We are a consumer brand and plan a small indoor camera drone for first-time pilots, made for us under contract.
We need a mini quadcopter with prop guards, a camera and lights, ready to fly out of the box. Handset and charging lead are supplied separately.

1. Volume: 200,000 a year.
2. Size: no more than 190 × 180 × 55 mm with its guards on, so that it fits our gift box.
3. Mass: no more than 100 g ready to fly.
4. Supply: one 3.7 V rechargeable pack. Mean power in flight is 22 W, and a charge lasts 0.11 h (6.6 minutes).
5. Control: by our 2.4 GHz handset or by a phone. It must hold its height when the sticks are released.
6. Camera: live picture on the phone. The owner sets its aim by hand, anywhere from level to straight down, and it stays there in flight. It must stand a 20 N push at the lens rim.
7. Guards: walls, furniture and a flat hand must not reach a turning propeller from the sides or from above.
8. Lights: in a dim room the pilot must tell nose from tail from any side. It also needs a forward light.
9. Pack: changed without tools, and impossible to connect the wrong way round. It charges outside the aircraft from a USB Micro-B lead (5 V, 500 mA) within 3 hours.
10. Repair: the owner changes a broken propeller or guard without tools.
11. Use: dry rooms up to 35 °C. A propeller stopped by hair or a curtain must not burn out its motor.
12. Maker: a contract factory for toys and small electronics, with metal pressing, turning, die casting, plastics moulding, wire forming, printing, sewing and circuit assembly. Its suppliers cover motors, cells, radio modules, bearings, fasteners, magnets and packaging.

The designer's answer:

## What the rotors must lift

I aim at 81 g, but the parts add up to about 90 g: main mouldings 26, legs and guards 13, motors 13, rotors 4, boards and screws 9, camera 1, pack 24. I size everything for 90 g.

Each rotor then carries 22.5 gf. I allow a tenth of the thrust for losses on struts and guards, so it must make 25 gf. For a 60 mm three-bladed propeller I estimate 14,000 rpm and 2.0 mN·m at hover.

## Choices that set the layout

| Choice | Taken | Alternative | Why it loses |
|---|---|---|---|
| Drive | 7 mm coreless motor, geared 31:11 | Propeller straight on the motor | At equal thrust, torque goes with diameter. The motor's rated 0.86 mN·m allows 26 mm, which needs 14,000 × (60/26)² ≈ 75,000 rpm. The motor reaches 70,000 unloaded |
| Propeller | 60 mm | 69 mm, filling 190 × 180 mm | Hover torque becomes 2.0 × 69/60 = 2.3 mN·m, above the 2.2 available. Other gears would cure that, but the whole size allowance is spent |
| Guard | Ring with a cage on top | Ring alone | It stops walls, but a palm from above meets the blades |
| Battery | Sliding pack with its own contacts | Cell on a lead behind a door | The owner would have to handle a loose lead that carries up to 9.8 A |

## Getting torque out of a 7 mm motor

The gears have module 0.3 and centres 6.3 mm apart. At 90% efficiency the rotor gets 0.86 × 2.82 × 0.9 = 2.2 mN·m rated, and 2.8 at the motor's 2.3 A limit. Peak tooth force is 2.8/4.65 = 0.6 N, or about 4 MPa at the root of the 2.2 mm wide teeth; moulded ones stand some 20.

Hover takes about 1.65 A of the rated 1.8 A. I estimate 15,600 rpm at full throttle on 3.7 V, so thrust is (15.6/14)² ≈ 1.25 times the weight. A full cell gives about 1.4 times, right at the current limit. That leaves little in reserve; whether it is enough for gentle indoor flying has to be flown.

The motor stands on a shoulder in a hollow leg, so one moulding is both motor housing and foot. Crush ribs grip the can. Beside it, the rotor shaft runs in two sintered bronze bushes. Lift pulls the shaft's collar against the upper bush, and the tower's rim is staked over that bush to hold it.

The propeller presses onto the shaft's plain end and stops 1 mm above the wheel's hub, so that it can be pried off. I expect about 30 N to remove it, but tolerances vary the 0.08 mm squeeze from 0.02 to 0.115 mm, so roughly 8 to 43 N. Diagonal rotors turn the same way, which needs two hands of propeller. Each blade carries raised dots, one for clockwise and two for anticlockwise, and the inboard strut beside the shaft carries the same.

## Guards that are also the frame

Four rings, their struts and the central deck are one moulding. Blade tips clear the ring by 2.5 mm and the cage above by about 4 mm. Pairs of beams 1.15 mm thick cross the fuselage from ring to ring and stiffen the rotor pods.

The cage has eight spokes and snaps in with four barbed tabs. Light strips run round the rings, green in front and blue behind, under diffusing covers that span 312.5° of each ring.

## A camera that stays where it is put

The camera is a drum on two 2 mm pins. An O-ring of 1 mm cord on each pin is squeezed into a 0.8 mm gap, and its friction holds the aim. Lugs stop the drum at level and at 90° down, so the ribbon is never pulled tight.

The worst push is upward on the lens at level: 20 × 7.2 = 144 N·mm. The lugs react with 144/6.1 = 24 N, so each pin carries 22 N. About 1.1 mm from the drum, that bends the pin to 22 × 1.1/0.785 = 31 MPa, and the sharp corner at its root adds at least half, making 46. ABS yields near 40 MPa, so the pins fail on paper: before release they must be steel, or thicker with a rounded root, and this needs a test.

## A pack that connects itself

Two lipped rails on the pack hang in a slot of the lower shell. The slot's mouth is flared and the rails' noses taper, so the pack finds its way in. At the front it meets two blades 2 and 1.4 mm wide, which cannot be swapped.

A barb on each side bites 0.8 mm behind the bay's rim. Pinching moves the barb about 1.1 mm before the lid's edge stops the tongue, short of the cell.

The charger sits in the pack's tail. At 0.4 A, 800 mAh takes 2 hours, and the taper at the end about half an hour more.

## Wires, heat and a blocked rotor

Motor leads climb a channel in the leg, follow the wider inboard strut and come up between two beams. The 3.3 mm gap there passes the 2.4 × 3.65 mm plugs. Battery leads are soldered to the flight board, and the camera ribbon has a loop in the chin.

The flight board carries a barometer under foam for height hold. It limits each motor to 2.3 A and stops all four after 0.1 s of blockage, with a 2.5 A fuse behind each.

The 1 W video module gets an aluminium plate. Together they have 14 cm² of surface; at 20 W/m²K they run 1/(0.0014 × 20) ≈ 36 K above the canopy's air, so over 71 °C in a 35 °C room.

## Pieces and processes

At 200,000 a year, moulds pay for every plastic piece. Walls are mostly 0.9 to 1.05 mm, with about 0.7° of draft.

| Pieces | Material | Process and what it asks |
|---|---|---|
| Frame, lower shell, canopy, camera halves | ABS | Moulded; stepped partings, open-top slots; warning to be pad-printed on the canopy |
| Legs | ABS | Moulded; cored from above, one slide for a vent |
| Battery case, lid, tail | ABS | Moulded; slides for catches and rail lips; lid welded ultrasonically |
| Cages, light covers, propellers | PP | Moulded; tough and springy for snaps and knocks |
| Headlight window | PC | Moulded, opal |
| Pinion / wheel | PA6 / acetal | Moulded; unlike plastics for a dry mesh |
| Rotor shaft | Stainless steel 304 | Turned |
| Heat plate | Aluminium 1050-H14 | Stamped, black anodised |
| Three circuit boards | FR4 | Etched and reflowed |
| Barometer foam | Foam | Die cut |

Motors, bushes, cell, light strips, camera and video modules, connectors, O-rings and 33 tapping screws are bought.

## Building and repairing it

1. Tape the strips round the rings. Build each leg with bushes, shaft, motor and wheel, and screw it under its pod.
2. Load light covers, camera and battery blades into the lower shell, and screw the shell up under the frame.
3. Fit the flight board and video module, solder in the battery leads, and push in the plugs.
4. Add window, heat plate and canopy, with seven screws from below.
5. Press on the propellers, snap on the cages and slide in the finished pack.

Propellers, cages and pack come off from outside. Changing a motor means removing canopy and lower shell, because its leads run inside the strut. I accept that for a toy.

## Check against the brief

| Target | Verdict |
|---|---|
| 200,000 a year | The processes suit it, but cavities, assembly time and cost have to be worked out |
| 190 × 180 × 55 mm | Met: 170 × 161 × 48 mm |
| 100 g | Met as drawn: about 90 g, though above my own 81 g aim. The larger cell leaves about 8 g for cage bars and any bigger motors; to be worked out |
| 3.7 V, 22 W | To be tested. Motors 4 × 2.75 V × 1.65 A = 18 W, lights and video 2 W, the rest for boards and leads |
| 6.6 minutes | Missed narrowly. The cell is labelled 800 mAh, but I expect 650: 0.65/6 A = 6.5 minutes to empty, about 6 usable. Before release the pack needs a larger cell that really gives at least 6 × 0.11 × 6.5/6 ≈ 0.72 Ah, more as its own weight and the new bars raise the hover current, and a case to suit; that adds at least 2 g |
| Control, height hold | To be tested |
| Camera aim | Range met: level to 90° down. 20 N missed until the pins are stronger. Hold in flight and live picture to be tested |
| Guards | Met for walls, straight furniture edges and a flat hand laid on lightly. Missed for a sharp corner, which can enter the cage. About 7 N from one fingertip may press the cage onto the blades; to be tested. Before release the cage needs stiffer bars, close enough to keep that corner and a child's fingertip off the blades |
| Lights | Colours met, forward light fitted; brightness of both to be tested |
| Pack | Met: no tools, keyed, about 2.5 of the 3 hours |
| Repair without tools | Missed for the rings, which are part of the frame: they must clip on, or the buyer must say whether only the cage counts as guard. Cage and propeller pull-off forces to be tested |
| 35 °C, blocked propeller | To be tested, with the temperatures of motors and video module; if too hot, legs or canopy need more openings |

Three weak spots need more than the table says:

- Thrust reserve is small and shrinks as the cell runs down. Climb on a nearly empty cell has to be worked out; if it fails, the motors must grow.
- The cage's openings admit a fingertip (the middle one is 15 mm across) and the underside is open, so a finger can reach the blades. Below, the brief asks for no guard and a fine grille would eat the thrust reserve, so a warning against reaching under turning propellers is to be printed on the canopy, behind the power button, and repeated in the leaflet. Whether that is enough depends on the pilots' age, which the buyer has yet to give. The thrust and mass that the closer cage bars cost have to be worked out, and the motors may have to grow.
- Nothing stops an owner from fitting a propeller of the wrong hand. The dots on blades and struts only show which belongs where. The two hands need shaft ends and bores of different diameter before release.

The model doesn't have the printed warning, the closer cage bars, the larger cell, the stronger camera pins, the two shaft diameters or any clip-on rings yet: it still has the open cage, and the 800 mAh cell in its present case. The cage comes first, because its bars and any bigger motors settle how large the cell must be.

design.py (build123d, millimetres) builds the pieces and their assembly, and ends with product, the parts list, where each made piece names the folder of its shop programs. Its other words: bodies: what moves as one, the first standing still; joins: how the copies of a body hold; joints: a tree, each at 0 in the pose drawn; after: joints that move first; holds_by: the pair that keeps a setting, or hand, or load; flexible: thin and springy; stops: copies that meet at the end of a range; couples: gears, screws, belts and cables; followers: pushed along until they touch; cables: drawn only; order: each copy with the way it comes from, and how far; show: about six seconds of the product at work; set: formed after fitting; comes_out: pulls right out; limbs: a latch, tab or flap that bends as part of its piece; yearly: how many are made in a year; spec: the ratings, loads, sizes and flows of such a product; drives: what moves each axis; tools: tool points with their payload; balances: it walks, flies, swims or balances; tolerances: datums, sizes and fits that matter, by piece. Part 1 of 3:

FILE: design.py
"""Ring-guarded mini camera quadcopter: four geared rotors, lit guard rings, tilting camera, slide-in battery."""
import math
from functools import cache

from build123d import *


# ---- Mouldings and screws. The nose points to +y, and the feet stand on z = 0.
WALL, THIN_WALL = 1.05, 0.92
DRAFT = math.tan(math.radians(0.7))
SHUT_OFF = math.tan(math.radians(4))  # lean of the canopy's notches over the beams, where the mould's halves meet
SPLIT = 28.4  # frame and canopy stand on the lower shell here
UNDER = SPLIT - THIN_WALL  # underside of the lower shell, top of the legs
SCREW_D, SCREW_L, SCREW_PITCH, HEAD_D, HEAD_H = 1.4, 4, 0.45, 2.4, 0.9
PILOT_D, CLEAR_D, CBORE_D, BOSS_D = 1.1, 1.6, 2.7, 3.0
SIDES = (1, -1)

# ---- Rotors, clockwise from the front right: side, end, turn (1 is anticlockwise from above), angle of a blade
AXIS_X, AXIS_Y, INBOARD = 47.5, 43, 20
ROTORS = {"front right": (1, 1, -1, 45), "rear right": (1, -1, 1, 50), "rear left": (-1, -1, -1, 100), "front left": (-1, 1, 1, 10)}

# ---- Rings. Angles count from the line to the fuselage, toward the nearer end of the aircraft.
RING_IN, RING_OUT, RING_TOP, RING_LEAN = 32.5, 36.6, 35, 0.12
RING_WALL, FLANGE_Z = RING_IN + THIN_WALL, RING_TOP - THIN_WALL
COVER_IN, COVER_OUT, COVER_Z, COVER_GAP = 36.6, 37.4, (SPLIT, 34.4), (-36.5, 11)
COVER_ARC = 360 - COVER_GAP[1] + COVER_GAP[0]
SOLE_R, SOLE_H, HOOK_R, HOOK_ARC = 35.65, 0.75, 35.75, 4.6  # the light cover's foot on the ring's floor, and its hooks under the flange
STUDS, STUD_R, STUD_D, STUD_PRESS, EAR_R = 6, 35.15, 1.2, 0.08, 33.95  # studs of the floor in ears of the light cover
OUTER_WALL, RIB_R, RIB_ANGLES = 35.7, 36.4, (24, 52, 128, 142, 204, 234, 262, 312)  # the ribs back the light cover
RING_BOSS_R, RING_BOSS_D, PEG_ANGLES, PEG_L, PEG_D = 34.2, 2.6, (60, 180, 300), 2.8, PILOT_D + 0.1  # from the inboard strut: pegs between the floor's screws
STRIP_T, STRIP_Z, STRIP_END = 0.55, (29.3, 32.3), 15
WIRE_GAP, BARB_GAP = (-INBOARD - 1.5, -INBOARD + 1.5), (-5.6, 5.6)  # openings toward the fuselage
WEB_Y, WEB_Z = (1.1, 2.2), 29.6  # webs that carry the inboard strut's walls through the ring
STRUT_ANGLES = (120, 240)
STRUT_ROWS = ((6, 4.9, 31.9), (33, 3.1, 31.2))  # radius, width, top
DUCT_ROWS = ((10, 5.6, 31.7), (19, 5.6, 31.7), (19, 4.9, 31.6), (33, 4.2, 31.6))  # the inboard strut carries the wires
POD_R, POD_IN, POD_TOP, PINION_ROOM = 6.4, 5.4, 32.5, 2.9
LUG_R, TAB_SCREW = 8.7, (16.2, -0.6)

# ---- Cage
CAGE_R, CAGE_TOP, CAGE_KNEE, CAGE_T, CAGE_RIM = 35.4, 48.2, 8.5, 1.2, 1.6
SPOKES, BAR_W, HOOPS = 8, 1.0, (8.15, 24.7)
TABS, TAB_ARC, TAB_T, BARB, BARB_Z = 4, 9, 0.9, 0.85, FLANGE_Z - 0.1
SPUR_AT, SPUR_ARC, SPUR_R, TAB_END = 14.5, 2, (34.4, 35.3), 32.4  # a spur on each side of a tab holds the rim out

# ---- Drive of one rotor; +x runs inboard to the motor
MODULE, WHEEL_TEETH, PINION_TEETH, SHIFT = 0.3, 31, 11, 0.25
DEDENDUM, WHEEL_THINNING, PINION_THINNING = 1.55, 0.08, 0.04  # the mesh runs with its centres 0.14 off either way
MOTOR_X = MODULE * (WHEEL_TEETH + PINION_TEETH) / 2
MOTOR_D, MOTOR_L, MOTOR_Z, MOTOR_SHAFT_D, MOTOR_SHAFT_L = 7, 20, 8, 1, 3.7  # 720 coreless motor
MOTOR_TOP, CRUSH = MOTOR_Z + MOTOR_L, 0.1
BUSH_BORE, BUSH_D, UPPER_BUSH_D, BUSH_L, BUSH_PRESS = 1.5, 2.5, 3, 2, 0.04  # stock sintered bushes
LOWER_BUSH_Z, TOWER_TOP, TAIL_POCKET_D = 19.6, 25.9, 2
STAKE_R, STAKE_H = (1.1, 2.2), 0.5  # the tower's rim, staked over the upper bush
SHAFT_D, SEAT_D, SHAFT_Z, SHAFT_TOP = BUSH_BORE - 0.03, 1.2, 19.3, 37
GEAR_BORE, PROP_BORE, PINION_BORE, PRY_GAP = SEAT_D - 0.08, SEAT_D - 0.08, MOTOR_SHAFT_D - 0.05, 1  # a propeller pulls off with about 30 N
BORE_BAND, SEAT_BAND = 0.035, 0.025  # the drive's moulded press bores are held to this either way, and the shaft's end to h9
COLLAR_D, COLLAR_L, COLLAR_Z = 2, 2, LOWER_BUSH_Z + BUSH_L + 0.05  # 0.3 of end float between the bushes
GEAR_Z, GEAR_W, GEAR_HUB_D, PINION_Z, PINION_W = 29.25, 2.2, 4.2, 29, 3.4  # face widths
PROP_Z, PROP_HUB_D, PROP_HUB_H, BLADES = 33.4, 4.6, 5.1, 3
BLADE_ROWS = (  # radius, leading edge ahead of the radius, chord in plan, height of the leading edge, pitch angle
    (1.5, 1.4, 2.8, 4.1, 30), (4, 2.1, 4.8, 4.5, 33), (8, 3.5, 8.8, 5.1, 28), (12, 4.2, 11, 5.3, 24),
    (18, 3.7, 10.2, 4.8, 21), (24, 2.7, 8.6, 4.1, 18), (29.5, 1.3, 6.8, 3.4, 16))
BLADE_T, BLADE_EDGE, CAMBER = 0.95, 0.5, 0.06
DOT_D, DOT_H, STRUT_DOTS, BLADE_DOTS = 1.4, 0.3, (13, 15.5), (9.5, 12.5)  # raised dots match a propeller to its shaft; places along strut and blade
LEG_R, LEG_TOE_R, FOOT_R, FOOT_IN, FOOT_H = 4.75, 4.42, 3.25, 2.3, 3.1
DRUM_Z, TOWER_R, TOWER_Z, LUG_Z, LUG_D = 22.3, 2.5, 17.5, 25.3, 4.4
SLOT_W, SLOT_Z, VENT_Z, CHANNEL_X, CHANNEL_Z, TAB_Z = 1.8, 5.7, 7.4, 13.6, 16.6, 24.2
MOTOR_LEAD, CLIP_X = 0.7, (22, 29)  # ribs in the inboard strut pinch the leads

# ---- Fuselage
NOSE_Y, NOSE_R, TAIL_Y, STERN_Y = 55.5, 110, -55, -50.7
CREASE_TOP, CREASE_Y, CREASE_R, CROWN = 41.3, -2, 206, 0.9
HULL_ROWS = (  # y, half width of the top band, half width at the split
    (-57, 8.4, 9.2), (-47, 9.1, 10.9), (-35, 9.5, 13.5), (-22, 9.8, 16.2), (-8, 9.9, 17.6),
    (6, 9.9, 18), (19, 9.9, 17.2), (31, 9.9, 15.4), (44, 9.8, 12.9), (57, 9.5, 11.3))
FACET_OUT, FACET_DOWN = 0.62, 0.4  # where the flank's second crease lies, as shares of its width and height
NOTCH_Y, NOTCH_W, PRONG_X, PRONG_R = -38.4, (4.1, 6.1), 9, 1.5  # between the tail prongs, and their rounded tips
CORNER_X, CORNER_Y, CORNER_Z = (9.7, 11.3), 53.2, 29.4  # the seam steps up at the corners of the nose
BUTTON_Y, BUTTON_R, BUTTON_NECK, BUTTON_ROOT, BUTTON_SLIT = 17.5, 3.2, 1.85, 12, 0.5
HINGE_T, HINGE_L, BUTTON_BEND = 0.6, 3.2, 2.8
WINDOW_W, WINDOW_TOP, WINDOW_BACK = 8.6, 30.8, 53.05
LAMP_Y = WINDOW_BACK - 0.85
WING_SCREWS = [(s * 14.3, y) for y in (20.5, -18.5) for s in SIDES]
NOSE_SCREWS = [(s * 9.1, 44.6) for s in SIDES]
CHIN_Y, CHIN_Z, CHIN_W, LIP_Z, BELLY_R = 27.5, 17.3, 11.8, 25.3, 1.3
DECK_Z, DECK_TOP, DECK_W, DECK_Y = 29.75, 30.7, 12.6, (-36.6, 50.65)
BEAM_T, BEAM_Y, BEAM_TOP, BEAM_DROP, BEAM_RISE = 1.15, (27.7, 32.15), (32.2, 33.9), 2.2, 3.5  # two beams join each pair of rings, so that a pod gives only 1.1 mm a newton
PLUG_WAY_X, LEAD_Y = (8.5, 15), 30.5  # each ring's two plugs are passed up between the beams, outboard of the battery's rails
TIE_SCREW = (0, -34.5)  # holds the rear beam up to the canopy

# ---- Camera
PIVOT_Y, PIVOT_Z, DRUM_R, DRUM_W, BEZEL_R, BEZEL_Y, LENS_D = 46, 19.8, 5.1, 5, 4.9, 7.2, 6.6
CAMERA_WALL, PIN_D, PIN_X, TILT = 1.1, 2, 6.6, 90
CHEEK_IN, CHEEK_OUT, CHEEK_R = 5.2, 7.85, 5.3
STOP_X, STOP_Z, STOP_R = (2.8, 4.8), (2.6, 4.3), 6.8  # a stop lug each side
STOP_W, STOP_T, PIN_PLAY = 6.6, 1.6, 0.2
ORING_CORD, ORING_GAP = 1, 0.8  # 2 x 1 friction rings
STOP_Y = PIVOT_Y + STOP_Z[1]
SENSOR_W, RIBBON_W = 6, 4.5  # the camera module's square body and its ribbon

# ---- Battery
PACK_FRONT, PACK_SEAM, LID_Z, LID_TOP, PACK_TRAVEL = 27.35, -31.5, 26.45, 27.35, 62
FLOOR_Z = CHIN_Z + THIN_WALL
WELD_BEAD = (0.5, 0.3)  # width and height of the lid's energy director
RAIL_X, RAIL_LIP, RAIL_Z, RAIL_Y = 7.05, 8.4, (SPLIT + 0.03, 29.4), (-36, 25)
RAIL_NOSE, RAIL_LEAD, FLARE = 3, 0.55, 1.3  # lead-ins of the rails and of their slot
GRIP_Y, GRIP_ROOT, GRIP_Z, GRIP_SLIT, GRIP_RIBS, GRIP_PITCH = (-9, 5), -12, 18.6, 0.6, 4, 1.6
GRIP_IN, GRIP_OUT, GRIP_TOP, GRIP_STROKE = (11, 11.65), 12.6, 26.1, 1.3  # the tongue tapers from root to tip
RIM_X, RIM_Y, CATCH_BITE, CATCH_Y, CATCH_BEND = (11.95, 12.9), -22, 0.8, 2.5, 4.3
VENTS, VENT_PITCH, VENT_D, VENT_Y = (8, 18), (2.25, 2.5), 1, -3.5
STEPS = ((-42.7, 35.8), (-46.8, 33.8), (STERN_Y, 31.8))  # rear edge and top of each step
STERN_Z, STERN_W = 24.3, 10
TAIL_SCREWS, TAIL_SEAT = [(s * 7.2, -42) for s in SIDES], 22.7
CELL, CELL_Y, CELL_PLAY = (20, 50, 7.5), -5, 0.2  # 0.6 is left over the taped cell for swelling
CELL_TAB, CELL_TAB_X, CELL_TAB_Z = (3, 0.15), 6, (19.2, 21.6)
CHARGE_LEAD_X, CHARGE_LEAD_Z = 9.3, LID_Z - 0.45
CONTACT_Z, BLADE_X, BLADE_WIDTHS = 22.3, 1.25, (2, 1.4)  # unequal blades key the connector
FUNNEL, FLOAT = 0.35, 0.2  # the socket's lead-in, and the play of the blades in their pocket

# ---- Boards
BOARD_W, BOARD_L, BOARD_T, BOARD_CORNER, BOARD_Z = 24.8, 50, 0.8, 1, 31.2
BOARD_TOP = BOARD_Z + BOARD_T
BOARD_SCREWS = [(s * 10.2, e * 12) for e in SIDES for s in SIDES]
WIRE_PITCH, PIN_HOLE, POWER_HOLE, PLUG_GRIP, PIN_TAIL = 1.25, 0.6, 1.2, 0.04, 0.6
SOCKET_Y, MOTOR_SOCKET_X, LIGHT_SOCKET_X, SOCKET_L, SOCKET_H, PLUG_OUT = 21.4, 10.1, 5.4, 4.4, 3.3, 1.2
VIDEO_SOCKET, LAMP_SOCKET = (4.2, 11.5), (-4.8, 11.5)
BARO_AT, KEY_H = (8, -3), 1.5
FOAM_W, FOAM_T, FOAM_CORNER, FOAM_WINDOW = 5.4, 1.5, 0.6, 3
GUARD_W, GUARD_H, GUARD_Y, GUARD_PADS = 20.6, 7.6, 22, (1.25, 2.55)
CHARGER_W, CHARGER_L, CHARGER_Y, CHARGER_Z = 17.4, 15.4, -41.7, LID_Z - BOARD_T
CHARGE_PADS, CHARGE_LAMP = (6.8, -35.6), (-2.5, -45)
USB, USB_MOUTH, USB_LEGS, USB_HOLE = (7.5, 5, 2.5), (6.9, 3.6, 1.85), (3.1, -48), 0.9  # USB 2.0 Micro-B receptacle
VIDEO_Y, VIDEO_Z, VIDEO_SIZE = 42.8, 31.5, (14, 16)
CAN_W, CAN_Y, CAN_H, RIBBON_Y = 9, (-2, 5), 1.3, -5.5  # the video module's shield can, and the mouth of its ribbon socket
PLATE_T, PLATE_W, PLATE_LAND, PLATE_WING, PLATE_BEND, PLATE_R, PLATE_CORNER = 0.4, (14, 18), 7, 21, 10, 1, 1  # the heat plate on that can
PLATE_Y, PLATE_Z = VIDEO_Y + CAN_Y[0], VIDEO_Z + BOARD_T + CAN_H


def rotor_axis(name):
    """The rotor's axis, with +x along its inboard strut."""
    side, end = ROTORS[name][:2]
    return Location((side * AXIS_X, end * AXIS_Y, 0), (0, 0, ring_angle(name, -INBOARD)))


def ring_angle(name, angle):
    """A ring's own angle as an angle from the product's x axis."""
    side, end = ROTORS[name][:2]
    return (180 if side > 0 else 0) - side * end * angle


def ring_at(name, angle=None):
    side, end = ROTORS[name][:2]
    return Location((side * AXIS_X, end * AXIS_Y, 0), (0, 0, 0 if angle is None else ring_angle(name, angle)))


def polar(r, angle):
    return r * math.cos(math.radians(angle)), r * math.sin(math.radians(angle))


def hand_dots(turn, places):
    """One dot marks a clockwise rotor, two an anticlockwise one."""
    return places[:1] if turn < 0 else places


# ---------------------------------------------------------------- features
def turned(profile, arc=360):
    """A profile of (r, z) revolved about z, evenly to both sides of +x."""
    with BuildPart() as p:
        with BuildSketch(Plane.XZ.rotated((0, 0, -arc / 2 if arc < 360 else 0))):
            Polygon(*profile, align=None)
        revolve(axis=Axis.Z, revolution_arc=arc)
    return p.part


def band(r0, r1, z0, z1, arc=360):
    return turned([(r0, z0), (r1, z0), (r1, z1), (r0, z1)], arc)


def sector(*levels):
    """A drafted piece of a ring about +x, through levels of (z, inner radius, outer radius, arc)."""
    with BuildPart() as p:
        for z, r0, r1, arc in levels:
            with BuildSketch(Plane.XY.offset(z)):
                with BuildLine():
                    inner, outer = (CenterArc((0, 0), r, -arc / 2, arc) for r in (r0, r1))
                    Line(inner @ 0, outer @ 0)
                    Line(inner @ 1, outer @ 1)
                make_face()
        loft(ruled=True)
    return p.part


def post(d, root, tip, draft=DRAFT):
    """A boss or core pin on the z axis, d across at its tip and thicker toward its root."""
    return turned([(0, root), (d / 2 + draft * abs(tip - root), root), (d / 2, tip), (0, tip)])


def pad(x, y, root, tip, draft=DRAFT, r=0):
    """A rib, pad or pocket that spans x and y at its tip and grows toward its root."""
    with BuildPart() as p:
        for z, grow in ((root, draft * abs(tip - root)), (tip, 0)):
            with BuildSketch(Plane.XY.offset(z)), Locations((sum(x) / 2, sum(y) / 2)):
                size = abs(x[1] - x[0]) + 2 * grow, abs(y[1] - y[0]) + 2 * grow
                RectangleRounded(*size, r + grow) if r else Rectangle(*size)
        if draft:
            loft(ruled=True)
        else:
            extrude(p.pending_faces[0], amount=tip - root, dir=(0, 0, 1))
    return p.part


def brick(x, y, z):
    with BuildPart() as p:
        with Locations((sum(x) / 2, sum(y) / 2, sum(z) / 2)):
            Box(*(abs(b - a) for a, b in (x, y, z)))
    return p.part


def both_sides(half):
    """An outline from its right half."""
    return [*half, *((-u, v) for u, v in reversed(half) if u)]


def ruled(*sections):
    """A solid with straight sides through (plane, outline) sections."""
    with BuildPart() as p:
        for plane, outline in sections:
            with BuildSketch(plane):
                Polygon(*outline, align=None)
        loft(ruled=True)
    return p.part


def trough(radius, *sections):
    """A tub along y with round lower edges, through sections of (y, half width at the top, floor, top)."""
    with BuildPart() as p:
        for y, half, floor, top in sections:
            with BuildSketch(station(y)) as s:
                Polygon(*both_sides([(half - DRAFT * (top - floor), floor), (half, top)]), align=None)
                fillet(s.vertices().group_by(Axis.Y)[0], radius)
        loft(ruled=True)
    return p.part


def across(outline, half):
    """A side view of (y, z) extruded to both sides of the centre plane."""
    with BuildPart() as p:
        with BuildSketch(Plane.YZ):
            Polygon(*outline, align=None)
        extrude(amount=half, both=True)
    return p.part


def station(y):
    return Plane.XZ.offset(-y)


def teardrop(*levels):
    """The pod's outline round rotor and motor, through levels of (z, radius at the rotor, radius at the motor)."""
    with BuildPart() as p:
        for z, big, small in levels:
            angle = math.degrees(math.acos((big - small) / MOTOR_X))
            (ax, ay), (bx, by) = polar(big, angle), polar(small, angle)
            with BuildSketch(Plane.XY.offset(z)):
                with BuildLine():
                    ThreePointArc((ax, ay), (-big, 0), (ax, -ay))
                    Line((ax, -ay), (MOTOR_X + bx, -by))
                    ThreePointArc((MOTOR_X + bx, -by), (MOTOR_X + small, 0), (MOTOR_X + bx, by))
                    Line((MOTOR_X + bx, by), (ax, ay))
                make_face()
        loft(ruled=True)
    return p.part


def countersink():
    sink = (HEAD_D - CLEAR_D) / 2 + 0.1
    return turned([(0, UNDER - 1), (HEAD_D / 2 + 0.1, UNDER - 1), (HEAD_D / 2 + 0.1, UNDER + 0.1), (CLEAR_D / 2, UNDER + 0.1 + sink), (CLEAR_D / 2, SPLIT + 1), (0, SPLIT + 1)])


def pilot(mouth, floor):
    """A screw's pilot hole with its lead-in."""
    way, lean = math.copysign(1, floor - mouth), DRAFT * abs(floor - mouth) / 2
    return turned([(0, mouth), (PILOT_D / 2 + 0.15, mouth), (PILOT_D / 2 + lean, mouth + 0.2 * way), (PILOT_D / 2 - lean, floor), (0, floor)])


# ---------------------------------------------------------------- main frame
def strut(rows, inset=0.0, span=None):
    """A strut with a ridged top along +x; with an inset, the channel in its underside."""
    (r0, w0, t0), (r1, w1, t1) = rows
    sections = []
    for r in span or (r0, r1):
        share = (r - r0) / (r1 - r0)
        half, top = (w0 + (w1 - w0) * share) / 2, t0 + (t1 - t0) * share
        outline = [(half - inset, SPLIT - 2 * bool(inset)), (half - inset - 0.08, top - 1 - 0.45 * inset), (0.45 * (half - 0.9 * inset), top - inset)]
        sections.append((Plane.YZ.offset(r), both_sides(outline)))
    return ruled(*sections)


@cache
def strut_channels():
    with BuildPart() as p:
        add(strut(DUCT_ROWS[:2], THIN_WALL, (11.2, 18.1)))
        add(strut(DUCT_ROWS[2:], THIN_WALL, (17.5, 34.2)))
        for angle in STRUT_ANGLES:
            add(strut(STRUT_ROWS, THIN_WALL, (LUG_R + 1.6, 31)), rotation=(0, 0, angle))
    return p.part


def pod_room():
    return teardrop((UNDER - 1, POD_IN + 0.05, PINION_ROOM + 0.1), (POD_TOP + 1, POD_IN - 0.05, PINION_ROOM))


def leg_screws():
    return [TAB_SCREW, *(polar(LUG_R, angle) for angle in STRUT_ANGLES)]


def ring_screws():
    return [polar(RING_BOSS_R, angle) for angle in STRUT_ANGLES]


def ring_pegs():
    return [polar(RING_BOSS_R, angle) for angle in PEG_ANGLES]


def peg_hole():
    """A hexagon whose flats crush the round peg, with a core above it against sinks."""
    with BuildPart() as p:
        with BuildSketch(Plane.XY.offset(SPLIT)):
            RegularPolygon(PILOT_D / 2, 6, major_radius=False)
        extrude(amount=PEG_L + 0.1)
        add([post(PILOT_D - 0.1, SPLIT + PEG_L, FLANGE_Z - 0.3), turned([(0, SPLIT), (PEG_D / 2 + 0.15, SPLIT), (PILOT_D / 2 - 0.05, SPLIT + 0.25), (0, SPLIT + 0.25)])])
    return p.part


@cache
def ring_with_pod():
    """One guard ring with its three struts and the pod's top; +x runs along the inboard strut."""
    with BuildPart() as p:
        add(turned([(RING_IN, SPLIT), (RING_WALL, SPLIT), (RING_WALL + RING_LEAN, FLANGE_Z), (RING_OUT, FLANGE_Z), (RING_OUT, RING_TOP - 0.5),
                    (RING_OUT - 0.4, RING_TOP), (RING_IN + 0.8, RING_TOP), (RING_IN + RING_LEAN, FLANGE_Z + 0.1)]))
        add(teardrop((UNDER, POD_R, LEG_R), (POD_TOP - 0.7, POD_R - 0.07, LEG_R - 0.07), (POD_TOP, POD_R - 0.5, LEG_R - 0.6)))
        add(strut(DUCT_ROWS[:2]))
        add(strut(DUCT_ROWS[2:]))
        add(brick((DUCT_ROWS[0][0], DUCT_ROWS[1][0]), (-DUCT_ROWS[0][1] / 2, DUCT_ROWS[0][1] / 2), (UNDER, SPLIT)))
        for angle in STRUT_ANGLES:
            add(strut(STRUT_ROWS), rotation=(0, 0, angle))
            add(pad((POD_IN, LUG_R + 1.5), (-1.5, 1.5), SPLIT + 0.1, UNDER, r=1.4), rotation=(0, 0, angle))
        with Locations((MOTOR_X, 0)):  # the floor of this recess keeps the motor down
            add(post(MOTOR_D + 0.3, UNDER - 1, MOTOR_TOP + 0.15), mode=Mode.SUBTRACT)
        add(strut_channels(), mode=Mode.SUBTRACT)
        add(pod_room(), mode=Mode.SUBTRACT)
        add(band(POD_IN - 0.1, POD_IN + 0.5, UNDER - 1, UNDER + 0.6, 150), rotation=(0, 0, 180), mode=Mode.SUBTRACT)  # takes the leg's pilot lip
        boss = ((-1.35, -1.6), (2.6, -1.6), (2.6, -0.6), (0.7, 1.25), (-0.7, 1.25), (-1.35, 0.6))  # to one side, so that the wires pass
        add(Pos(*TAB_SCREW) * ruled((Plane.XY.offset(UNDER), boss), (Plane.XY.offset(30.9), [(1.03 * x, 1.03 * y) for x, y in boss])))
        for s in SIDES:
            add(pad((RING_WALL - 0.3, RING_OUT - 0.3), (s * WEB_Y[0], s * WEB_Y[1]), FLANGE_Z + 0.1, WEB_Z))
            add([pad((x - 0.45, x + 0.45), (s * (MOTOR_LEAD - 0.05), s * 1.8), 30.9, SPLIT + 0.2) for x in CLIP_X])
        with Locations(*ring_screws(), *ring_pegs()):
            add(post(RING_BOSS_D, FLANGE_Z + 0.1, SPLIT))
        with Locations(*ring_screws()):
            add(pilot(SPLIT, FLANGE_Z - 0.3), mode=Mode.SUBTRACT)
        with Locations(*ring_pegs()):
            add(peg_hole(), mode=Mode.SUBTRACT)
        with Locations(*leg_screws()):
            add(pilot(UNDER, 30.9), mode=Mode.SUBTRACT)
    return p.part


def deck_plan(grow=0.0):
    half = [(17, DECK_Y[0]), (17, -24.6), (DECK_W, -24.6), (DECK_W, 24.6), (17, 24.6), (17, 42), (8.3, 42), (8.3, DECK_Y[1])]
    with BuildSketch() as s:
        Polygon(*both_sides(half), align=None)
        if grow:
            offset(amount=grow, kind=Kind.INTERSECTION)
    return s.sketch


def fuselage_openings(name):
    """The ways from a ring into the fuselage: one for the wires and their plugs, between the beams, and one for the cage's inboard barb."""
    side, end = ROTORS[name][:2]
    return [brick([side * x for x in PLUG_WAY_X], (end * (BEAM_Y[0] + BEAM_T / 2), end * (BEAM_Y[1] - BEAM_T / 2)), (SPLIT - 1, FLANGE_Z)),
            ring_at(name, sum(BARB_GAP) / 2) * band(OUTER_WALL - 0.3, 37.8, SPLIT - 1, FLANGE_Z, BARB_GAP[1] - BARB_GAP[0] + 0.8)]


def wall_spans():
    """Where a ring's outer wall stands, in place of the light cover."""
    return (COVER_GAP[0], WIRE_GAP[0]), (WIRE_GAP[1], BARB_GAP[0]), (BARB_GAP[1], COVER_GAP[1])


@cache
def guard(name):
    """A ring in its place, with the ribs behind its light cover, its wall toward the fuselage and the cage's slots."""
    rib = sector((STRIP_Z[1] + 0.2, RING_WALL - 0.2, RIB_R - 0.15, 1.5), (STRIP_Z[1] + 0.6, RING_WALL - 0.2, RIB_R, 1.52), (FLANGE_Z + 0.1, RING_WALL - 0.2, RIB_R + 0.02, 1.6))
    walls = [ring_at(name, (a + b) / 2) * sector((SPLIT, OUTER_WALL, RING_OUT + 0.03, b - a - 0.6), (DECK_Z + 0.5, OUTER_WALL - 0.03, RING_OUT + 0.08, b - a - 0.5), (FLANGE_Z + 0.26, OUTER_WALL - 0.09, RING_OUT + 0.02, b - a - 0.3))
             for a, b in wall_spans()]
    slot = band(CAGE_R - TAB_T - BARB, CAGE_R + 0.05, FLANGE_Z - 0.05, RING_TOP + 1, TAB_ARC + 0.8)
    socket = band(SPUR_R[0] - 0.1, SPUR_R[1] + 0.1, FLANGE_Z - 0.05, RING_TOP + 1, SPUR_ARC + 0.5)
    with BuildPart() as p:
        add([rotor_axis(name) * ring_with_pod(), *walls, *(ring_at(name, angle) * rib for angle in RIB_ANGLES)])
        top = DUCT_ROWS[0][2]
        add([rotor_axis(name) * Pos(x, 0) * post(DOT_D, top - 0.3, top + DOT_H) for x in hand_dots(ROTORS[name][2], STRUT_DOTS)])
        add([ring_at(name, 360 / TABS * k + angle) * cut for k in range(TABS) for angle, cut in ((0, slot), (SPUR_AT, socket), (-SPUR_AT, socket))], mode=Mode.SUBTRACT)
    return p.part


def cross_beam(y, outline):
    """A beam from ring to ring, thickest in the deck; outline is the right half of its front view."""
    t, lean = BEAM_T / 2, 7 * DRAFT
    section = both_sides([(t - lean, DECK_Z - 7), (t, DECK_Z), (t, DECK_TOP), (t - lean, DECK_TOP + 7)])
    with BuildPart() as p:
        add(across([(y + u, z) for u, z in section], 16))
        add(ruled(*[(station(y + s), both_sides(outline)) for s in SIDES]), mode=Mode.INTERSECT)
        with GridLocations(2 * AXIS_X, 2 * AXIS_Y, 2, 2):
            add(post(2 * (RING_OUT - 0.3), 45, 20, 0), mode=Mode.SUBTRACT)
    return p.part


def cross_beams():
    """The inner beams stay under the plugs. The outer ones are deeper: in front into the chin, behind into the canopy."""
    low, high = BEAM_TOP
    front = [(10.3, DECK_Z - BEAM_DROP), (10.6, DECK_Z), (15, DECK_Z), (15, high), (9, high), (6, high - 1)]
    rear = [(15, DECK_Z), (15, high), (10.8, high), (5.5, high + BEAM_RISE)]
    return [*(cross_beam(end * BEAM_Y[0], [(15, DECK_Z), (15, low)]) for end in SIDES), cross_beam(BEAM_Y[1], front), cross_beam(-BEAM_Y[1], rear)]


@cache
def deck():
    """The plate between the rings that carries the boards, with its beams"""
    w, length = VIDEO_SIZE
    back, front, seat = VIDEO_Y - length / 2, VIDEO_Y + length / 2, VIDEO_Z + BOARD_T
    with BuildPart() as p:
        with BuildSketch(Plane.XY.offset(DECK_Z)):
            add(deck_plan())
            with GridLocations(2 * AXIS_X, 2 * AXIS_Y, 2, 2):
                Circle(RING_OUT - 0.3, mode=Mode.SUBTRACT)
            Rectangle(15, 2 * SOCKET_Y, mode=Mode.SUBTRACT)
            with GridLocations(1, 2 * SOCKET_Y, 1, 2):  # under the sockets' solder joints
                RectangleRounded(2 * (DECK_W - BEAM_T), 3.6, 0.8, mode=Mode.SUBTRACT)
            with Locations((0, sum(BEAM_Y) / 2)):  # battery leads
                Rectangle(4.6, BEAM_Y[1] - BEAM_Y[0] - BEAM_T, mode=Mode.SUBTRACT)
            with Locations((0, BEAM_Y[1] + BEAM_T / 2)):  # camera ribbon, and air under the video module
                Rectangle(8.4, 15.5, align=(Align.CENTER, Align.MIN), mode=Mode.SUBTRACT)
            with Locations(*[(x + math.copysign(0.9, x), y + 1) for x, y in NOSE_SCREWS]):
                RectangleRounded(5.2, 5.5, 0.8, mode=Mode.SUBTRACT)
            with Locations(TIE_SCREW):
                Circle(CLEAR_D / 2, mode=Mode.SUBTRACT)
        extrude(amount=DECK_TOP - DECK_Z)
        add([way for name in ROTORS for way in fuselage_openings(name)], mode=Mode.SUBTRACT)
        add(cross_beams())
        for s in SIDES:  # side beams, which stand on the lower shell
            add(brick((s * (DECK_W - BEAM_T), s * DECK_W), (-BEAM_Y[0], BEAM_Y[0]), (SPLIT, BOARD_Z - 0.1)))
        # bosses of the flight board; their lower ends locate the lower shell
        with Locations(*BOARD_SCREWS):
            add([post(BOSS_D - 0.1, DECK_TOP - 0.1, UNDER + 0.1), post(BOSS_D + 0.4, DECK_TOP - 0.1, BOARD_Z)])
            add(pilot(BOARD_Z, UNDER), mode=Mode.SUBTRACT)
        # the video module lies clear of the deck, on two ledges and the front rib, between stops
        for s in SIDES:
            add(brick((s * (w / 2 + 0.1), s * (w / 2 + 1)), (back, back + 5), (DECK_TOP - 0.1, seat)))
            add(brick((s * 5, s * (w / 2 + 0.2)), (back - 0.2, back + 0.9), (DECK_TOP - 0.1, VIDEO_Z)))
            add(brick((s * 5, s * (w / 2 + 1)), (back - 1, back - 0.1), (DECK_TOP - 0.1, seat)))
            add(brick((s * 1.5, s * 3.5), (front + 0.1, front + 1), (DECK_Z, seat)))
        # the front rib with the camera's stop, and the posts that keep camera and battery blades down
        add(brick((-8.3, 8.3), (DECK_Y[1] - THIN_WALL, DECK_Y[1]), (SPLIT - 0.2, VIDEO_Z)))
        add(pad((-STOP_W, STOP_W), (STOP_Y + 0.02, STOP_Y + STOP_T - 0.05), (DECK_Z + DECK_TOP) / 2, PIVOT_Z + STOP_R - 1.1))
        for s in SIDES:
            add(pad((s * (CHEEK_IN + 0.15), s * (PIN_X + 0.1)), (PIVOT_Y - 1.8, PIVOT_Y + 1.8), DECK_Z + 0.1, PIVOT_Z + DRUM_R))
            add(pad((s * (DRUM_W + ORING_GAP + 0.05), s * (PIN_X + 0.05)), (PIVOT_Y - 0.9, PIVOT_Y + 0.9), PIVOT_Z + DRUM_R + 0.1, PIVOT_Z + (PIN_D + PIN_PLAY) / 2))
            add(pad((s * 2.7, s * 3.7), (29, 32), DECK_Z + 0.1, CONTACT_Z + 2 + FLOAT))
    return p.part


@cache
def make_main_frame():
    with BuildPart() as p:
        add([deck(), *(guard(name).rotate(Axis.Z, angle) for name in ("front right", "front left") for angle in (0, 180))])
    return p.part


# ---------------------------------------------------------------- canopy and lower shell
def crease_z(y):
    return CREASE_TOP - (y - CREASE_Y) ** 2 / (2 * CREASE_R)


def inset_corner(a, b, c, by):
    """Corner b of the line a, b, c moved to the left by that much."""
    u, v = (Vector(b) - Vector(a)).normalized(), (Vector(c) - Vector(b)).normalized()
    mitre = Vector(-u.Y - v.Y, u.X + v.X) * (by / (1 + u.dot(v)))
    return b[0] + mitre.X, b[1] + mitre.Y


@cache
def hull(inset=0.0):
    """The fuselage above the split: an arched top band and two facets a side."""
    with BuildPart() as p:
        for y, top, wide in HULL_ROWS:
            z = crease_z(y)
            a, b, c, d = (wide, SPLIT), (top + FACET_OUT * (wide - top), z - FACET_DOWN * (z - SPLIT)), (top, z), (0, z + 2 * CROWN)
            bulge = 0.17 * (a[0] - b[0])
            a, b, c = (wide - 1.02 * inset, SPLIT), inset_corner(a, b, c, inset), inset_corner(b, c, d, inset)
            belly = ((a[0] + b[0]) / 2 + bulge, (a[1] + b[1]) / 2)
            with BuildSketch(station(y)):
                with BuildLine():
                    for s in SIDES:
                        ThreePointArc(*[(s * u, v) for u, v in (a, belly, b)])
                        Line((s * b[0], b[1]), (s * c[0], c[1]))
                    ThreePointArc(c, (0, z + CROWN - 1.02 * inset), (-c[0], c[1]))
                    Line(a, (-a[0], a[1]))
                make_face()
        loft()
    return p.part


def nose_limit(inset=0.0):
    """All that lies behind the bowed face of the nose, which leans back from the split both ways."""
    r = NOSE_R - inset
    return Location((0, NOSE_Y - NOSE_R, 0), (0, 0, 90)) * turned([(0, 10), (r - 0.4, 10), (r, SPLIT), (r - 0.7, 46), (0, 46)], 359)


def tail_notch(grow=0.0):
    with BuildPart() as p:
        for z, lean in ((SPLIT - 1, 0), (44, 0.25)):
            g = grow + lean
            with BuildSketch(Plane.XY.offset(z)) as s:
                Polygon(*both_sides([(NOTCH_W[1] + 0.36 + g, TAIL_Y - 3), (NOTCH_W[0] - 0.2 + g, NOTCH_Y - 0.15 + g)]), align=None)
                fillet(s.vertices().group_by(Axis.Y)[-1], 2.4 + g)
        loft(ruled=True)
    return p.part


def prong_corner(side):
    """What is taken off a tail prong to round its tip."""
    with BuildPart() as p:
        for z, lean in ((SPLIT, 0), (40, 0.15)):
            x, y = PRONG_X - lean, TAIL_Y + lean
            with BuildSketch(Plane.XY.offset(z)) as s:
                Polygon(*[(side * u, v) for u, v in ((x - 2 * PRONG_R, y - 0.4), (x, y + 0.1), (x + 2.5, y + 6), (x + 3, y - 2))], align=None)
                fillet(s.vertices().sort_by_distance((side * x, y, 0))[0], PRONG_R)
        loft(ruled=True)
    return p.part


@cache
def canopy_body(inset=0.0):
    """The canopy's outside; with an inset, the room in it."""
    with BuildPart() as p:
        add(hull(inset))
        add(nose_limit(inset), mode=Mode.INTERSECT)
        add(tail_notch(inset), mode=Mode.SUBTRACT)
        if inset:
            add(pad((-20, 20), (-70, STERN_Y + inset), 45, SPLIT - 1), mode=Mode.SUBTRACT)
        else:
            add(across([(STERN_Y, SPLIT - 1), (STERN_Y, SPLIT + 1.3), (TAIL_Y, 32.4), (TAIL_Y + 0.15, 45), (-70, 45), (-70, SPLIT - 1)], 20), mode=Mode.SUBTRACT)
            add([prong_corner(s) for s in SIDES], mode=Mode.SUBTRACT)
        with GridLocations(2 * AXIS_X, 2 * AXIS_Y, 2, 2):
            add(post(2 * (RING_OUT + 0.18 + inset), 45, SPLIT - 1), mode=Mode.SUBTRACT)
        for name in ("front right", "front left"):  # room for the light covers' ends
            add(ring_at(name, 18 - inset) * turned([(30, SPLIT - 1), (COVER_OUT + 0.1 + inset, SPLIT - 1), (COVER_OUT + 0.3 + inset, 45), (30, 45)], 15 + 2 * inset), mode=Mode.SUBTRACT)
    return p.part


def canopy_notches():
    """What is left out of the canopy's rim: deck, beams, wire ways, battery rails, headlight and nose corners. It bears on the outer beams."""
    with BuildPart() as plate:
        extrude(deck_plan(0.15), amount=DECK_TOP + 0.15, dir=(0, 0, 1))
    return [plate.part, brick((-RAIL_LIP - 0.25, RAIL_LIP + 0.25), (-60, DECK_Y[0] + 1), (0, DECK_Z)),
            brick((-WINDOW_W - 0.1, WINDOW_W + 0.1), (NOSE_Y - 2.2, NOSE_Y + 1), (0, WINDOW_TOP + 0.1)),
            *(brick((s * (CORNER_X[0] - 0.1), s * 13), (CORNER_Y - 0.1, NOSE_Y + 1), (0, CORNER_Z + 0.1)) for s in SIDES),
            *(pad((-17, 17), (end * start, end * (BEAM_Y[1] + BEAM_T / 2 + 0.2)), SPLIT - 1, top, SHUT_OFF)
              for end in SIDES for start, top in ((BEAM_Y[0] - BEAM_T / 2 - 0.2, BEAM_TOP[0] + 0.15), (BEAM_Y[0] + BEAM_T / 2, BEAM_TOP[1])))]


def button_slit():
    with BuildSketch(Plane.XY.offset(38)) as s:
        for grow, mode in ((BUTTON_SLIT, Mode.ADD), (0, Mode.SUBTRACT)):
            with BuildSketch(mode=Mode.PRIVATE) as tongue:
                with Locations((0, BUTTON_Y)):
                    Circle(BUTTON_R + grow)
                with Locations((0, BUTTON_ROOT - (0 if grow else 1))):
                    Rectangle(2 * (BUTTON_NECK + grow), 5, align=(Align.CENTER, Align.MIN))
            add(tongue.sketch, mode=mode)
    return s.sketch


def button_hinge():
    """The tongue's neck is thinned from below, so that a finger bends it"""
    y0, y1 = BUTTON_ROOT - 0.3, BUTTON_ROOT + HINGE_L
    return across([(y0 - 0.6, 39.5), (y0, crease_z(y0) + CROWN - HINGE_T), (y1, crease_z(y1) + CROWN - HINGE_T), (y1 + 0.6, 39.5)], BUTTON_NECK + 0.25)


@cache
def make_canopy():
    button_top = crease_z(BUTTON_Y) + CROWN
    with BuildPart() as bosses:
        with Locations(*WING_SCREWS, *NOSE_SCREWS):
            add(post(BOSS_D - 0.1, 40, SPLIT))
        for x, y in WING_SCREWS:
            add(pad((x, math.copysign(18, x)), (y - 1.2, y + 1.2), 40, SPLIT))
        with Locations(TIE_SCREW):
            add(post(BOSS_D - 0.1, 42, DECK_TOP))
        with Locations(*[(s * 3, PLATE_Y + PLATE_LAND / 2) for s in SIDES]):  # keep the heat plate and the video module down
            add(post(1.3, 42, PLATE_Z + PLATE_T + 0.05))
        with Locations((0, BUTTON_Y)):
            add(post(1.6, 42, BOARD_TOP + KEY_H + 0.05))
    with BuildPart() as room:
        add(canopy_body(THIN_WALL))
        add(bosses.part, mode=Mode.SUBTRACT)
    with BuildPart() as p:
        add(canopy_body())
        add(room.part, mode=Mode.SUBTRACT)
        with BuildPart(mode=Mode.SUBTRACT):
            add(canopy_notches())
            with Locations(*NOSE_SCREWS, TIE_SCREW):
                add(post(BOSS_D + 0.1, DECK_TOP + 1, 0, 0), mode=Mode.SUBTRACT)
        with Locations(*WING_SCREWS, *NOSE_SCREWS):
            add(pilot(SPLIT, 32.1), mode=Mode.SUBTRACT)
        with Locations(TIE_SCREW):
            add(pilot(DECK_TOP, DECK_TOP + SCREW_L), mode=Mode.SUBTRACT)
        # the power button is a tongue of the canopy, with its sign sunk in
        extrude(button_slit(), amount=6, mode=Mode.SUBTRACT)
        add(button_hinge(), mode=Mode.SUBTRACT)
        with BuildSketch(Plane((0, BUTTON_Y, button_top - 0.22), x_dir=(1, 0, 0), z_dir=(0, (BUTTON_Y - CREASE_Y) / CREASE_R, 1))):
            Circle(2.45)
            Circle(1.9, mode=Mode.SUBTRACT)
            with Locations((0, -2)):
                Rectangle(2.6, 2, mode=Mode.SUBTRACT)
            with Locations((0, -1.6)):
                SlotOverall(3.4, 0.55, rotation=90)
        extrude(amount=1, mode=Mode.SUBTRACT)
    return p.part


def chin_z(y):
    return CHIN_Z + (LIP_Z - CHIN_Z) * (y - CHIN_Y) / (NOSE_Y - CHIN_Y)


@cache
def chin(inset=0.0):
    """The wedge under the nose; with an inset, the room in it."""
    top = SPLIT + bool(inset)
    ends = (CHIN_Y - 1, CHIN_W + 0.05), (HULL_ROWS[-1][0], HULL_ROWS[-1][2] + 0.15)
    with BuildPart() as p:
        add(trough(BELLY_R - inset, *[(y, half - inset, chin_z(y) + 1.04 * inset, top) for y, half in ends]))
        add(nose_limit(inset), mode=Mode.INTERSECT)
        add(across([(CHIN_Y + inset - DRAFT, SPLIT + 1), (CHIN_Y + inset + 12 * DRAFT, SPLIT - 12), (0, SPLIT - 12), (0, SPLIT + 1)], 20), mode=Mode.SUBTRACT)
    return p.part


def cheek():
    """The right cheek of the camera, leaning out by the draft."""
    with BuildPart() as p:
        with BuildSketch(Plane.YZ.offset(CHEEK_IN - 0.3)):
            with BuildLine():
                foot = CenterArc((PIVOT_Y + 0.3, PIVOT_Z), CHEEK_R, 194, 156)
                Polyline(foot @ 1, (PIVOT_Y + 6.6, 26), (PIVOT_Y - 6.8, 26), foot @ 0)
            make_face()
        extrude(amount=CHEEK_OUT - CHEEK_IN + 0.3)
        fillet(p.faces().sort_by(Axis.X)[-1].edges().sort_by(Axis.Z)[:-1], 1.2)
    return p.part.rotate(Axis((CHEEK_OUT, 0, PIVOT_Z), (0, 1, 0)), 0.7)


def camera_bay():
    """The opening between the cheeks, with the slots for the friction rings and the pins."""
    with BuildPart() as p:
        add(pad((-CHEEK_IN + 0.07, CHEEK_IN - 0.07), (PIVOT_Y - DRUM_R - 0.2, PIVOT_Y + BEZEL_Y + 0.3), SPLIT + 1, 13))
        for width, reach in ((PIN_D + 2 * ORING_CORD + 0.6, DRUM_W + ORING_GAP), (PIN_D + PIN_PLAY, PIN_X + 0.3)):
            with BuildSketch(Plane.YZ):
                with Locations((PIVOT_Y, PIVOT_Z)):
                    Circle(width / 2)
                    Polygon(*both_sides([(width / 2, 0), (width / 2 + 7 * DRAFT, 7)]), align=None)
            extrude(amount=reach, both=True)
    return p.part


def blade_notch():
    return pad((-2.4, 2.4), (CHIN_Y - 0.3, CHIN_Y + 1.3), SPLIT + 1, CONTACT_Z - 1.3)


def slot_mouth():
    """The flare that leads the battery's rails into their slot; it is longer on top, so that it also lifts them."""
    x = RAIL_X + 0.2
    return ruled(*[(Plane.XY.offset(z), both_sides([(x + wide, STERN_Y - 0.2), (x - 0.1, STERN_Y + long)])) for z, wide, long in ((UNDER - 0.1, FLARE - 0.3, 3), (SPLIT + 0.1, FLARE + 0.2, 7))])


def nose_counterbores():
    return [Pos(x, y) * post(CBORE_D, 18, UNDER) for x, y in NOSE_SCREWS]


def stud(d, height):
    return turned([(0, SPLIT - 0.1), (d / 2, SPLIT - 0.1), (d / 2, SPLIT + height - 0.3), (d / 2 - 0.2, SPLIT + height), (0, SPLIT + height)])


def cover_at(name):
    return ring_at(name, 180 + sum(COVER_GAP) / 2)


def stud_angles():
    """Where the light cover is fixed, from the middle of its arc."""
    return [360 / STUDS * (k + 0.5) for k in range(STUDS)]


@cache
def ring_floor():
    """The floor of one ring with the covers of its three struts, and the pegs that hold it to the ring."""
    with BuildPart() as p:
        add(turned([(RING_IN, SPLIT), (RING_IN + 0.05, UNDER + 0.4), (RING_IN + 0.4, UNDER), (RING_OUT - 0.7, UNDER), (RING_OUT, UNDER + 0.5), (RING_OUT + 0.05, SPLIT)]))
        with BuildSketch(Plane.XY.offset(UNDER)):
            (r0, w0, _), (r1, w1, _) = DUCT_ROWS[2:]
            Polygon((r0 + 0.15, -w0 / 2), (r1, -w1 / 2), (r1, w1 / 2), (r0 + 0.15, w0 / 2), align=None)
            (r0, w0, _), (r1, w1, _) = STRUT_ROWS
            start = LUG_R + LUG_D / 2 + 0.15
            width = w0 + (w1 - w0) * (start - r0) / (r1 - r0)
            with Locations(*[Rot(0, 0, angle) for angle in STRUT_ANGLES]):
                Polygon((start, -width / 2), (r1, -w1 / 2), (r1, w1 / 2), (start, width / 2), align=None)
        extrude(amount=SPLIT - UNDER)
        with Locations(*ring_pegs()):
            add(stud(PEG_D, PEG_L))
    return p.part

@cache
def make_lower_shell():
    with BuildPart() as room:
        add(chin(THIN_WALL))
        for x, y in NOSE_SCREWS:
            add(pad((x - math.copysign(2.2, x), math.copysign(14, x)), (y - 2.3, y + 2.3), 20, SPLIT, r=1.9), mode=Mode.SUBTRACT)
        # the camera's level stops, the ribs that back its other stop, and the pocket of the battery blades
        for s in SIDES:
            add(brick([s * x for x in STOP_X], (PIVOT_Y - STOP_R - 0.4, PIVOT_Y - 4), (20, PIVOT_Z + STOP_Z[0])), mode=Mode.SUBTRACT)
            add(pad((s * (STOP_W - 1.1), s * STOP_W), (STOP_Y + STOP_T + 0.1, NOSE_Y), 23, UNDER + 0.4), mode=Mode.SUBTRACT)
        add(pad((-5.1, 5.1), (32.75, 33.7), 17, CONTACT_Z + 1), mode=Mode.SUBTRACT)
        for s in SIDES:
            add(pad((s * (4 + FLOAT), s * (4 + FLOAT + 0.95)), (CHIN_Y, 33.65), 17, CONTACT_Z + 1), mode=Mode.SUBTRACT)
        add(brick((-4.4, 4.4), (30, 31), (17, CONTACT_Z - 2)), mode=Mode.SUBTRACT)
    with BuildPart() as p:
        with BuildSketch(Plane.XY.offset(UNDER)):
            with BuildLine():
                for s in SIDES:
                    Spline(*[(s * wide, y) for y, _, wide in HULL_ROWS])
                for y, _, wide in (HULL_ROWS[0], HULL_ROWS[-1]):
                    Line((-wide, y), (wide, y))
            make_face()
            with Locations((0, STERN_Y)):
                Rectangle(40, PIVOT_Y - STERN_Y, align=(Align.CENTER, Align.MIN), mode=Mode.INTERSECT)
            with GridLocations(2 * AXIS_X, 2 * AXIS_Y, 2, 2):
                Circle(RING_OUT - 1, mode=Mode.SUBTRACT)
            with Locations((0, CHIN_Y)):  # the battery's rails hang in this slot
                Rectangle(2 * (RAIL_X + 0.2), 90, align=(Align.CENTER, Align.MAX), mode=Mode.SUBTRACT)
        extrude(amount=SPLIT - UNDER)
        add(chin())
        add([rotor_axis(name) * ring_floor() for name in ROTORS])
        add([cover_at(name) * Pos(polar(STUD_R, angle)) * stud(STUD_D, SOLE_H + 0.35) for name in ROTORS for angle in stud_angles()])
        add(cheek())
        add(mirror(cheek(), Plane.YZ, mode=Mode.PRIVATE))
        for s in SIDES:  # webs between the chin and the front rings
            add(brick((s * (CHIN_W - 0.9), s * (AXIS_X - RING_OUT + 1.9)), (PIVOT_Y - 0.5, WINDOW_BACK), (UNDER, SPLIT)))
        # rim of the battery bay; the catches drop into its gaps
        for s in SIDES:
            for y in ((RIM_Y, CATCH_Y - 0.2), (GRIP_Y[1] + 0.6, CHIN_Y - 1.5)):
                add(brick((s * RIM_X[0], s * RIM_X[1]), y, (LID_Z, UNDER + 0.1)))
        add([room.part, camera_bay(), blade_notch(), slot_mouth(), *nose_counterbores()], mode=Mode.SUBTRACT)
        for s in SIDES:
            add(brick([s * x for x in CORNER_X], (CORNER_Y, NOSE_Y), (UNDER, CORNER_Z)) & nose_limit(0.02))
        with Locations(*NOSE_SCREWS):
            add(post(CLEAR_D, UNDER - 0.5, SPLIT + 1, 0), mode=Mode.SUBTRACT)
        with Locations(*BOARD_SCREWS):
            add(post(BOSS_D + 0.15, UNDER - 0.5, SPLIT + 1, 0), mode=Mode.SUBTRACT)
        with Locations(*WING_SCREWS, *(rotor_axis(name) * Pos(at) for name in ROTORS for at in ring_screws())):
            add(countersink(), mode=Mode.SUBTRACT)
    return p.part


def make_headlight_window():
    with BuildPart() as p:
        add(brick((-WINDOW_W, WINDOW_W), (NOSE_Y - 2.2, NOSE_Y + 1), (SPLIT, WINDOW_TOP)))
        add(nose_limit(0.02), mode=Mode.INTERSECT)
        add(brick((-WINDOW_W + 0.3, WINDOW_W - 0.3), (WINDOW_BACK, WINDOW_BACK + 1), (SPLIT, WINDOW_TOP + 0.55)))
        for s in SIDES:  # feet that bear on the frame
            add(brick((s * 7.2, s * 8.25), (DECK_Y[1] + 0.1, NOSE_Y - 2), (SPLIT, WINDOW_TOP)))
    return p.part


# ---------------------------------------------------------------- guards
def hook_angles():
    """The light cover's hooks stand midway between its ears."""
    return [360 / STUDS * k for k in range(1 - STUDS // 2, STUDS // 2)]


def hook_way():
    """The gap in the cover's foot through which the mould reaches a hook."""
    return sector((COVER_Z[0] - 1, SOLE_R - 0.5, COVER_IN + 0.07, HOOK_ARC + 0.4), (FLANGE_Z - 0.85, SOLE_R - 0.4, COVER_IN, HOOK_ARC + 0.1))


def make_light_cover():
    low, high = COVER_Z
    sole, ledge = low + SOLE_H, FLANGE_Z - 0.05
    with BuildPart() as p:
        add(turned([(COVER_OUT - 0.35, low), (COVER_OUT - 0.07, low + 0.4), (COVER_OUT, (low + high) / 2), (COVER_OUT - 0.05, high - 0.4), (COVER_OUT - 0.25, high), (RING_OUT + 0.25, high),
                    (COVER_IN, ledge - 0.1), (COVER_IN - 0.07, sole), (SOLE_R, sole), (SOLE_R, low)], COVER_ARC))
        for angle in hook_angles():
            add(band(HOOK_R, COVER_IN + 0.3, ledge - 1, ledge, HOOK_ARC), rotation=(0, 0, angle))
            add(hook_way(), rotation=(0, 0, angle), mode=Mode.SUBTRACT)
        for angle in stud_angles():
            add(band(EAR_R, SOLE_R + 0.1, low, sole, 5.2), rotation=(0, 0, angle))
        with Locations(*[polar(STUD_R, angle) for angle in stud_angles()]):
            add(post(STUD_D - STUD_PRESS, low - 1, sole + 0.1, 0), mode=Mode.SUBTRACT)
    return p.part


def make_light_strip():
    """It is taped round the ring's wall and lies taut over the five bosses; +x runs along the inboard strut."""
    lean = RING_LEAN * (STRIP_Z[1] - SPLIT) / (FLANGE_Z - SPLIT)
    with BuildPart() as p:
        with BuildSketch(Plane.XY.offset(STRIP_Z[0])):
            with BuildLine():
                for out in (lean, lean + STRIP_T):
                    wall, boss, start = RING_WALL + out, RING_BOSS_D / 2 + out, STRIP_END
                    leave = math.degrees(math.acos((wall - boss) / RING_BOSS_R))
                    for angle in sorted(STRUT_ANGLES + PEG_ANGLES):
                        CenterArc((0, 0), wall, start, angle - leave - start)
                        over = CenterArc(polar(RING_BOSS_R, angle), boss, angle - leave, 2 * leave)
                        Line(polar(wall, angle - leave), over @ 0)
                        Line(over @ 1, polar(wall, angle + leave))
                        start = angle + leave
                    CenterArc((0, 0), wall, start, 360 - STRIP_END - start)
                for s in SIDES:
                    Line(polar(RING_WALL + lean, s * STRIP_END), polar(RING_WALL + lean + STRIP_T, s * STRIP_END))
            make_face()
        extrude(amount=STRIP_Z[1] - STRIP_Z[0], dir=(0, 0, 1))
    return p.part


def dome(inset=0.0):
    """The solid under the cage's top: a shallow crown that runs into a knee."""
    knee_r, rise = CAGE_R - CAGE_KNEE, CAGE_TOP - RING_TOP
    crown = (knee_r ** 2 + rise ** 2 - CAGE_KNEE ** 2) / (2 * (rise - CAGE_KNEE))
    lean = math.degrees(math.asin(knee_r / (crown - CAGE_KNEE)))
    with BuildPart() as p:
        with BuildSketch(Plane.XZ):
            with BuildLine():
                knee = CenterArc((knee_r, RING_TOP), CAGE_KNEE - inset, 0, 90 - lean)
                top = CenterArc((0, CAGE_TOP - crown), crown - inset, 90 - lean, lean)
                Polyline(top @ 1, (0, RING_TOP), knee @ 0)
            make_face()
        revolve(axis=Axis.Z)
    return p.part


def cage_window(inner, outer):
    """One opening between two spokes and two hoops."""
    with BuildPart() as p:
        for z in (RING_TOP + CAGE_RIM, CAGE_TOP + 0.5):
            bar = BAR_W + 2 * DRAFT * (CAGE_TOP - 2 - z)
            tip = bar / 2 / math.sin(math.pi / SPOKES)
            far = polar(60, 180 / SPOKES)
            with BuildSketch(Plane.XY.offset(z)) as s:
                Circle(outer - bar / 2)
                Circle(inner + bar / 2, mode=Mode.SUBTRACT)
                Polygon((tip, 0), (tip + far[0], -far[1]), (tip + far[0], far[1]), align=None, mode=Mode.INTERSECT)
                fillet(s.vertices(), 0.6)
        loft(ruled=True)
    return p.part


@cache
def make_cage():
    with BuildPart() as p:
        add(dome())
        add(dome(CAGE_T), mode=Mode.SUBTRACT)
        add(post(2 * HOOPS[0] - BAR_W, CAGE_TOP + 1, CAGE_TOP - 3), mode=Mode.SUBTRACT)
        windows = [cage_window(*HOOPS), cage_window(HOOPS[1], CAGE_R + 5)]
        with PolarLocations(0, SPOKES):
            add(windows, mode=Mode.SUBTRACT)
        tab = turned([(CAGE_R - TAB_T, RING_TOP), (CAGE_R - TAB_T, TAB_END), (CAGE_R - 0.15, TAB_END), (CAGE_R + BARB, BARB_Z - 0.4), (CAGE_R + BARB, BARB_Z), (CAGE_R, BARB_Z), (CAGE_R, RING_TOP)], TAB_ARC)
        inner, outer = SPUR_R
        spur = sector((TAB_END, inner + 0.25, outer - 0.25, SPUR_ARC - 0.7), (TAB_END + 0.6, inner + 0.02, outer - 0.02, SPUR_ARC - 0.08), (RING_TOP, inner, outer, SPUR_ARC))
        with PolarLocations(0, TABS):
            add(tab)
            for s in SIDES:
                add(spur, rotation=(0, 0, s * SPUR_AT))
    return p.part


# ---------------------------------------------------------------- leg and rotor
def wire_way():
    """The slot and the channel in which the motor's leads climb the leg."""
    with BuildPart() as p:
        add(pad((MOTOR_X, MOTOR_X + LEG_R + 0.3), (-SLOT_W / 2 + 0.1, SLOT_W / 2 - 0.1), UNDER + 1, SLOT_Z, r=0.5))
        add(pad((MOTOR_X + LEG_R - 0.4, CHANNEL_X - WALL), (-SLOT_W / 2 - 0.15, SLOT_W / 2 + 0.15), UNDER + 1, CHANNEL_Z + WALL))
    return p.part


def vent_slot():
    with BuildPart() as p:
        with BuildSketch(Plane.YZ.offset(MOTOR_X - 2)), Locations((0, (VENT_Z + TOWER_Z) / 2)):
            RectangleRounded(SLOT_W, TOWER_Z - VENT_Z, 0.5)
        extrude(amount=-4)
    return p.part


@cache
def leg_room():
    """All that is cored out of the leg from above."""
    seat, bush, upper = MOTOR_D / 2, (BUSH_D - BUSH_PRESS) / 2, (UPPER_BUSH_D - BUSH_PRESS) / 2
    with BuildPart() as barrel:
        add(turned([(0, FOOT_H + 1), (FOOT_IN, FOOT_H + 1), (seat - 0.6, FOOT_H + 2.2), (seat - 0.5, MOTOR_Z), (seat + 0.02, MOTOR_Z), (seat + 0.2, TOWER_TOP), (seat + 0.24, UNDER + 1), (0, UNDER + 1)]))
        rib = ruled(*[(Plane.XY.offset(z), [(crest, -0.15), (seat + 0.6, -half), (seat + 0.6, half), (crest, 0.15)])
                      for z, crest, half in ((MOTOR_Z, seat - CRUSH, 1.6), (TOWER_TOP - 1.2, seat - CRUSH, 0.5), (TOWER_TOP, seat + 0.3, 0.4))])
        with PolarLocations(0, 4, start_angle=45):  # straight crush ribs grip the 7 mm can in the drafted barrel
            add(rib, mode=Mode.SUBTRACT)
    with BuildPart() as p:
        with Locations((MOTOR_X, 0)):
            add(barrel.part)
        add(wire_way())
        add(post(2 * POD_IN, UNDER + 1, TOWER_TOP))
        add(turned([(0, TOWER_Z + WALL), (TAIL_POCKET_D / 2, TOWER_Z + WALL), (TAIL_POCKET_D / 2, LOWER_BUSH_Z), (bush, LOWER_BUSH_Z), (bush, LOWER_BUSH_Z + BUSH_L),
                    (bush + 0.06, LOWER_BUSH_Z + BUSH_L + 0.4), (bush + 0.09, TOWER_TOP - BUSH_L), (upper, TOWER_TOP - BUSH_L), (upper, TOWER_TOP), (0, TOWER_TOP)]))
        add(turned([(TOWER_R + 0.05, DRUM_Z + WALL), (POD_IN - 0.1, DRUM_Z + WALL), (POD_IN - 0.03, TOWER_TOP), (TOWER_R, TOWER_TOP)], 250), rotation=(0, 0, 180))
    return p.part
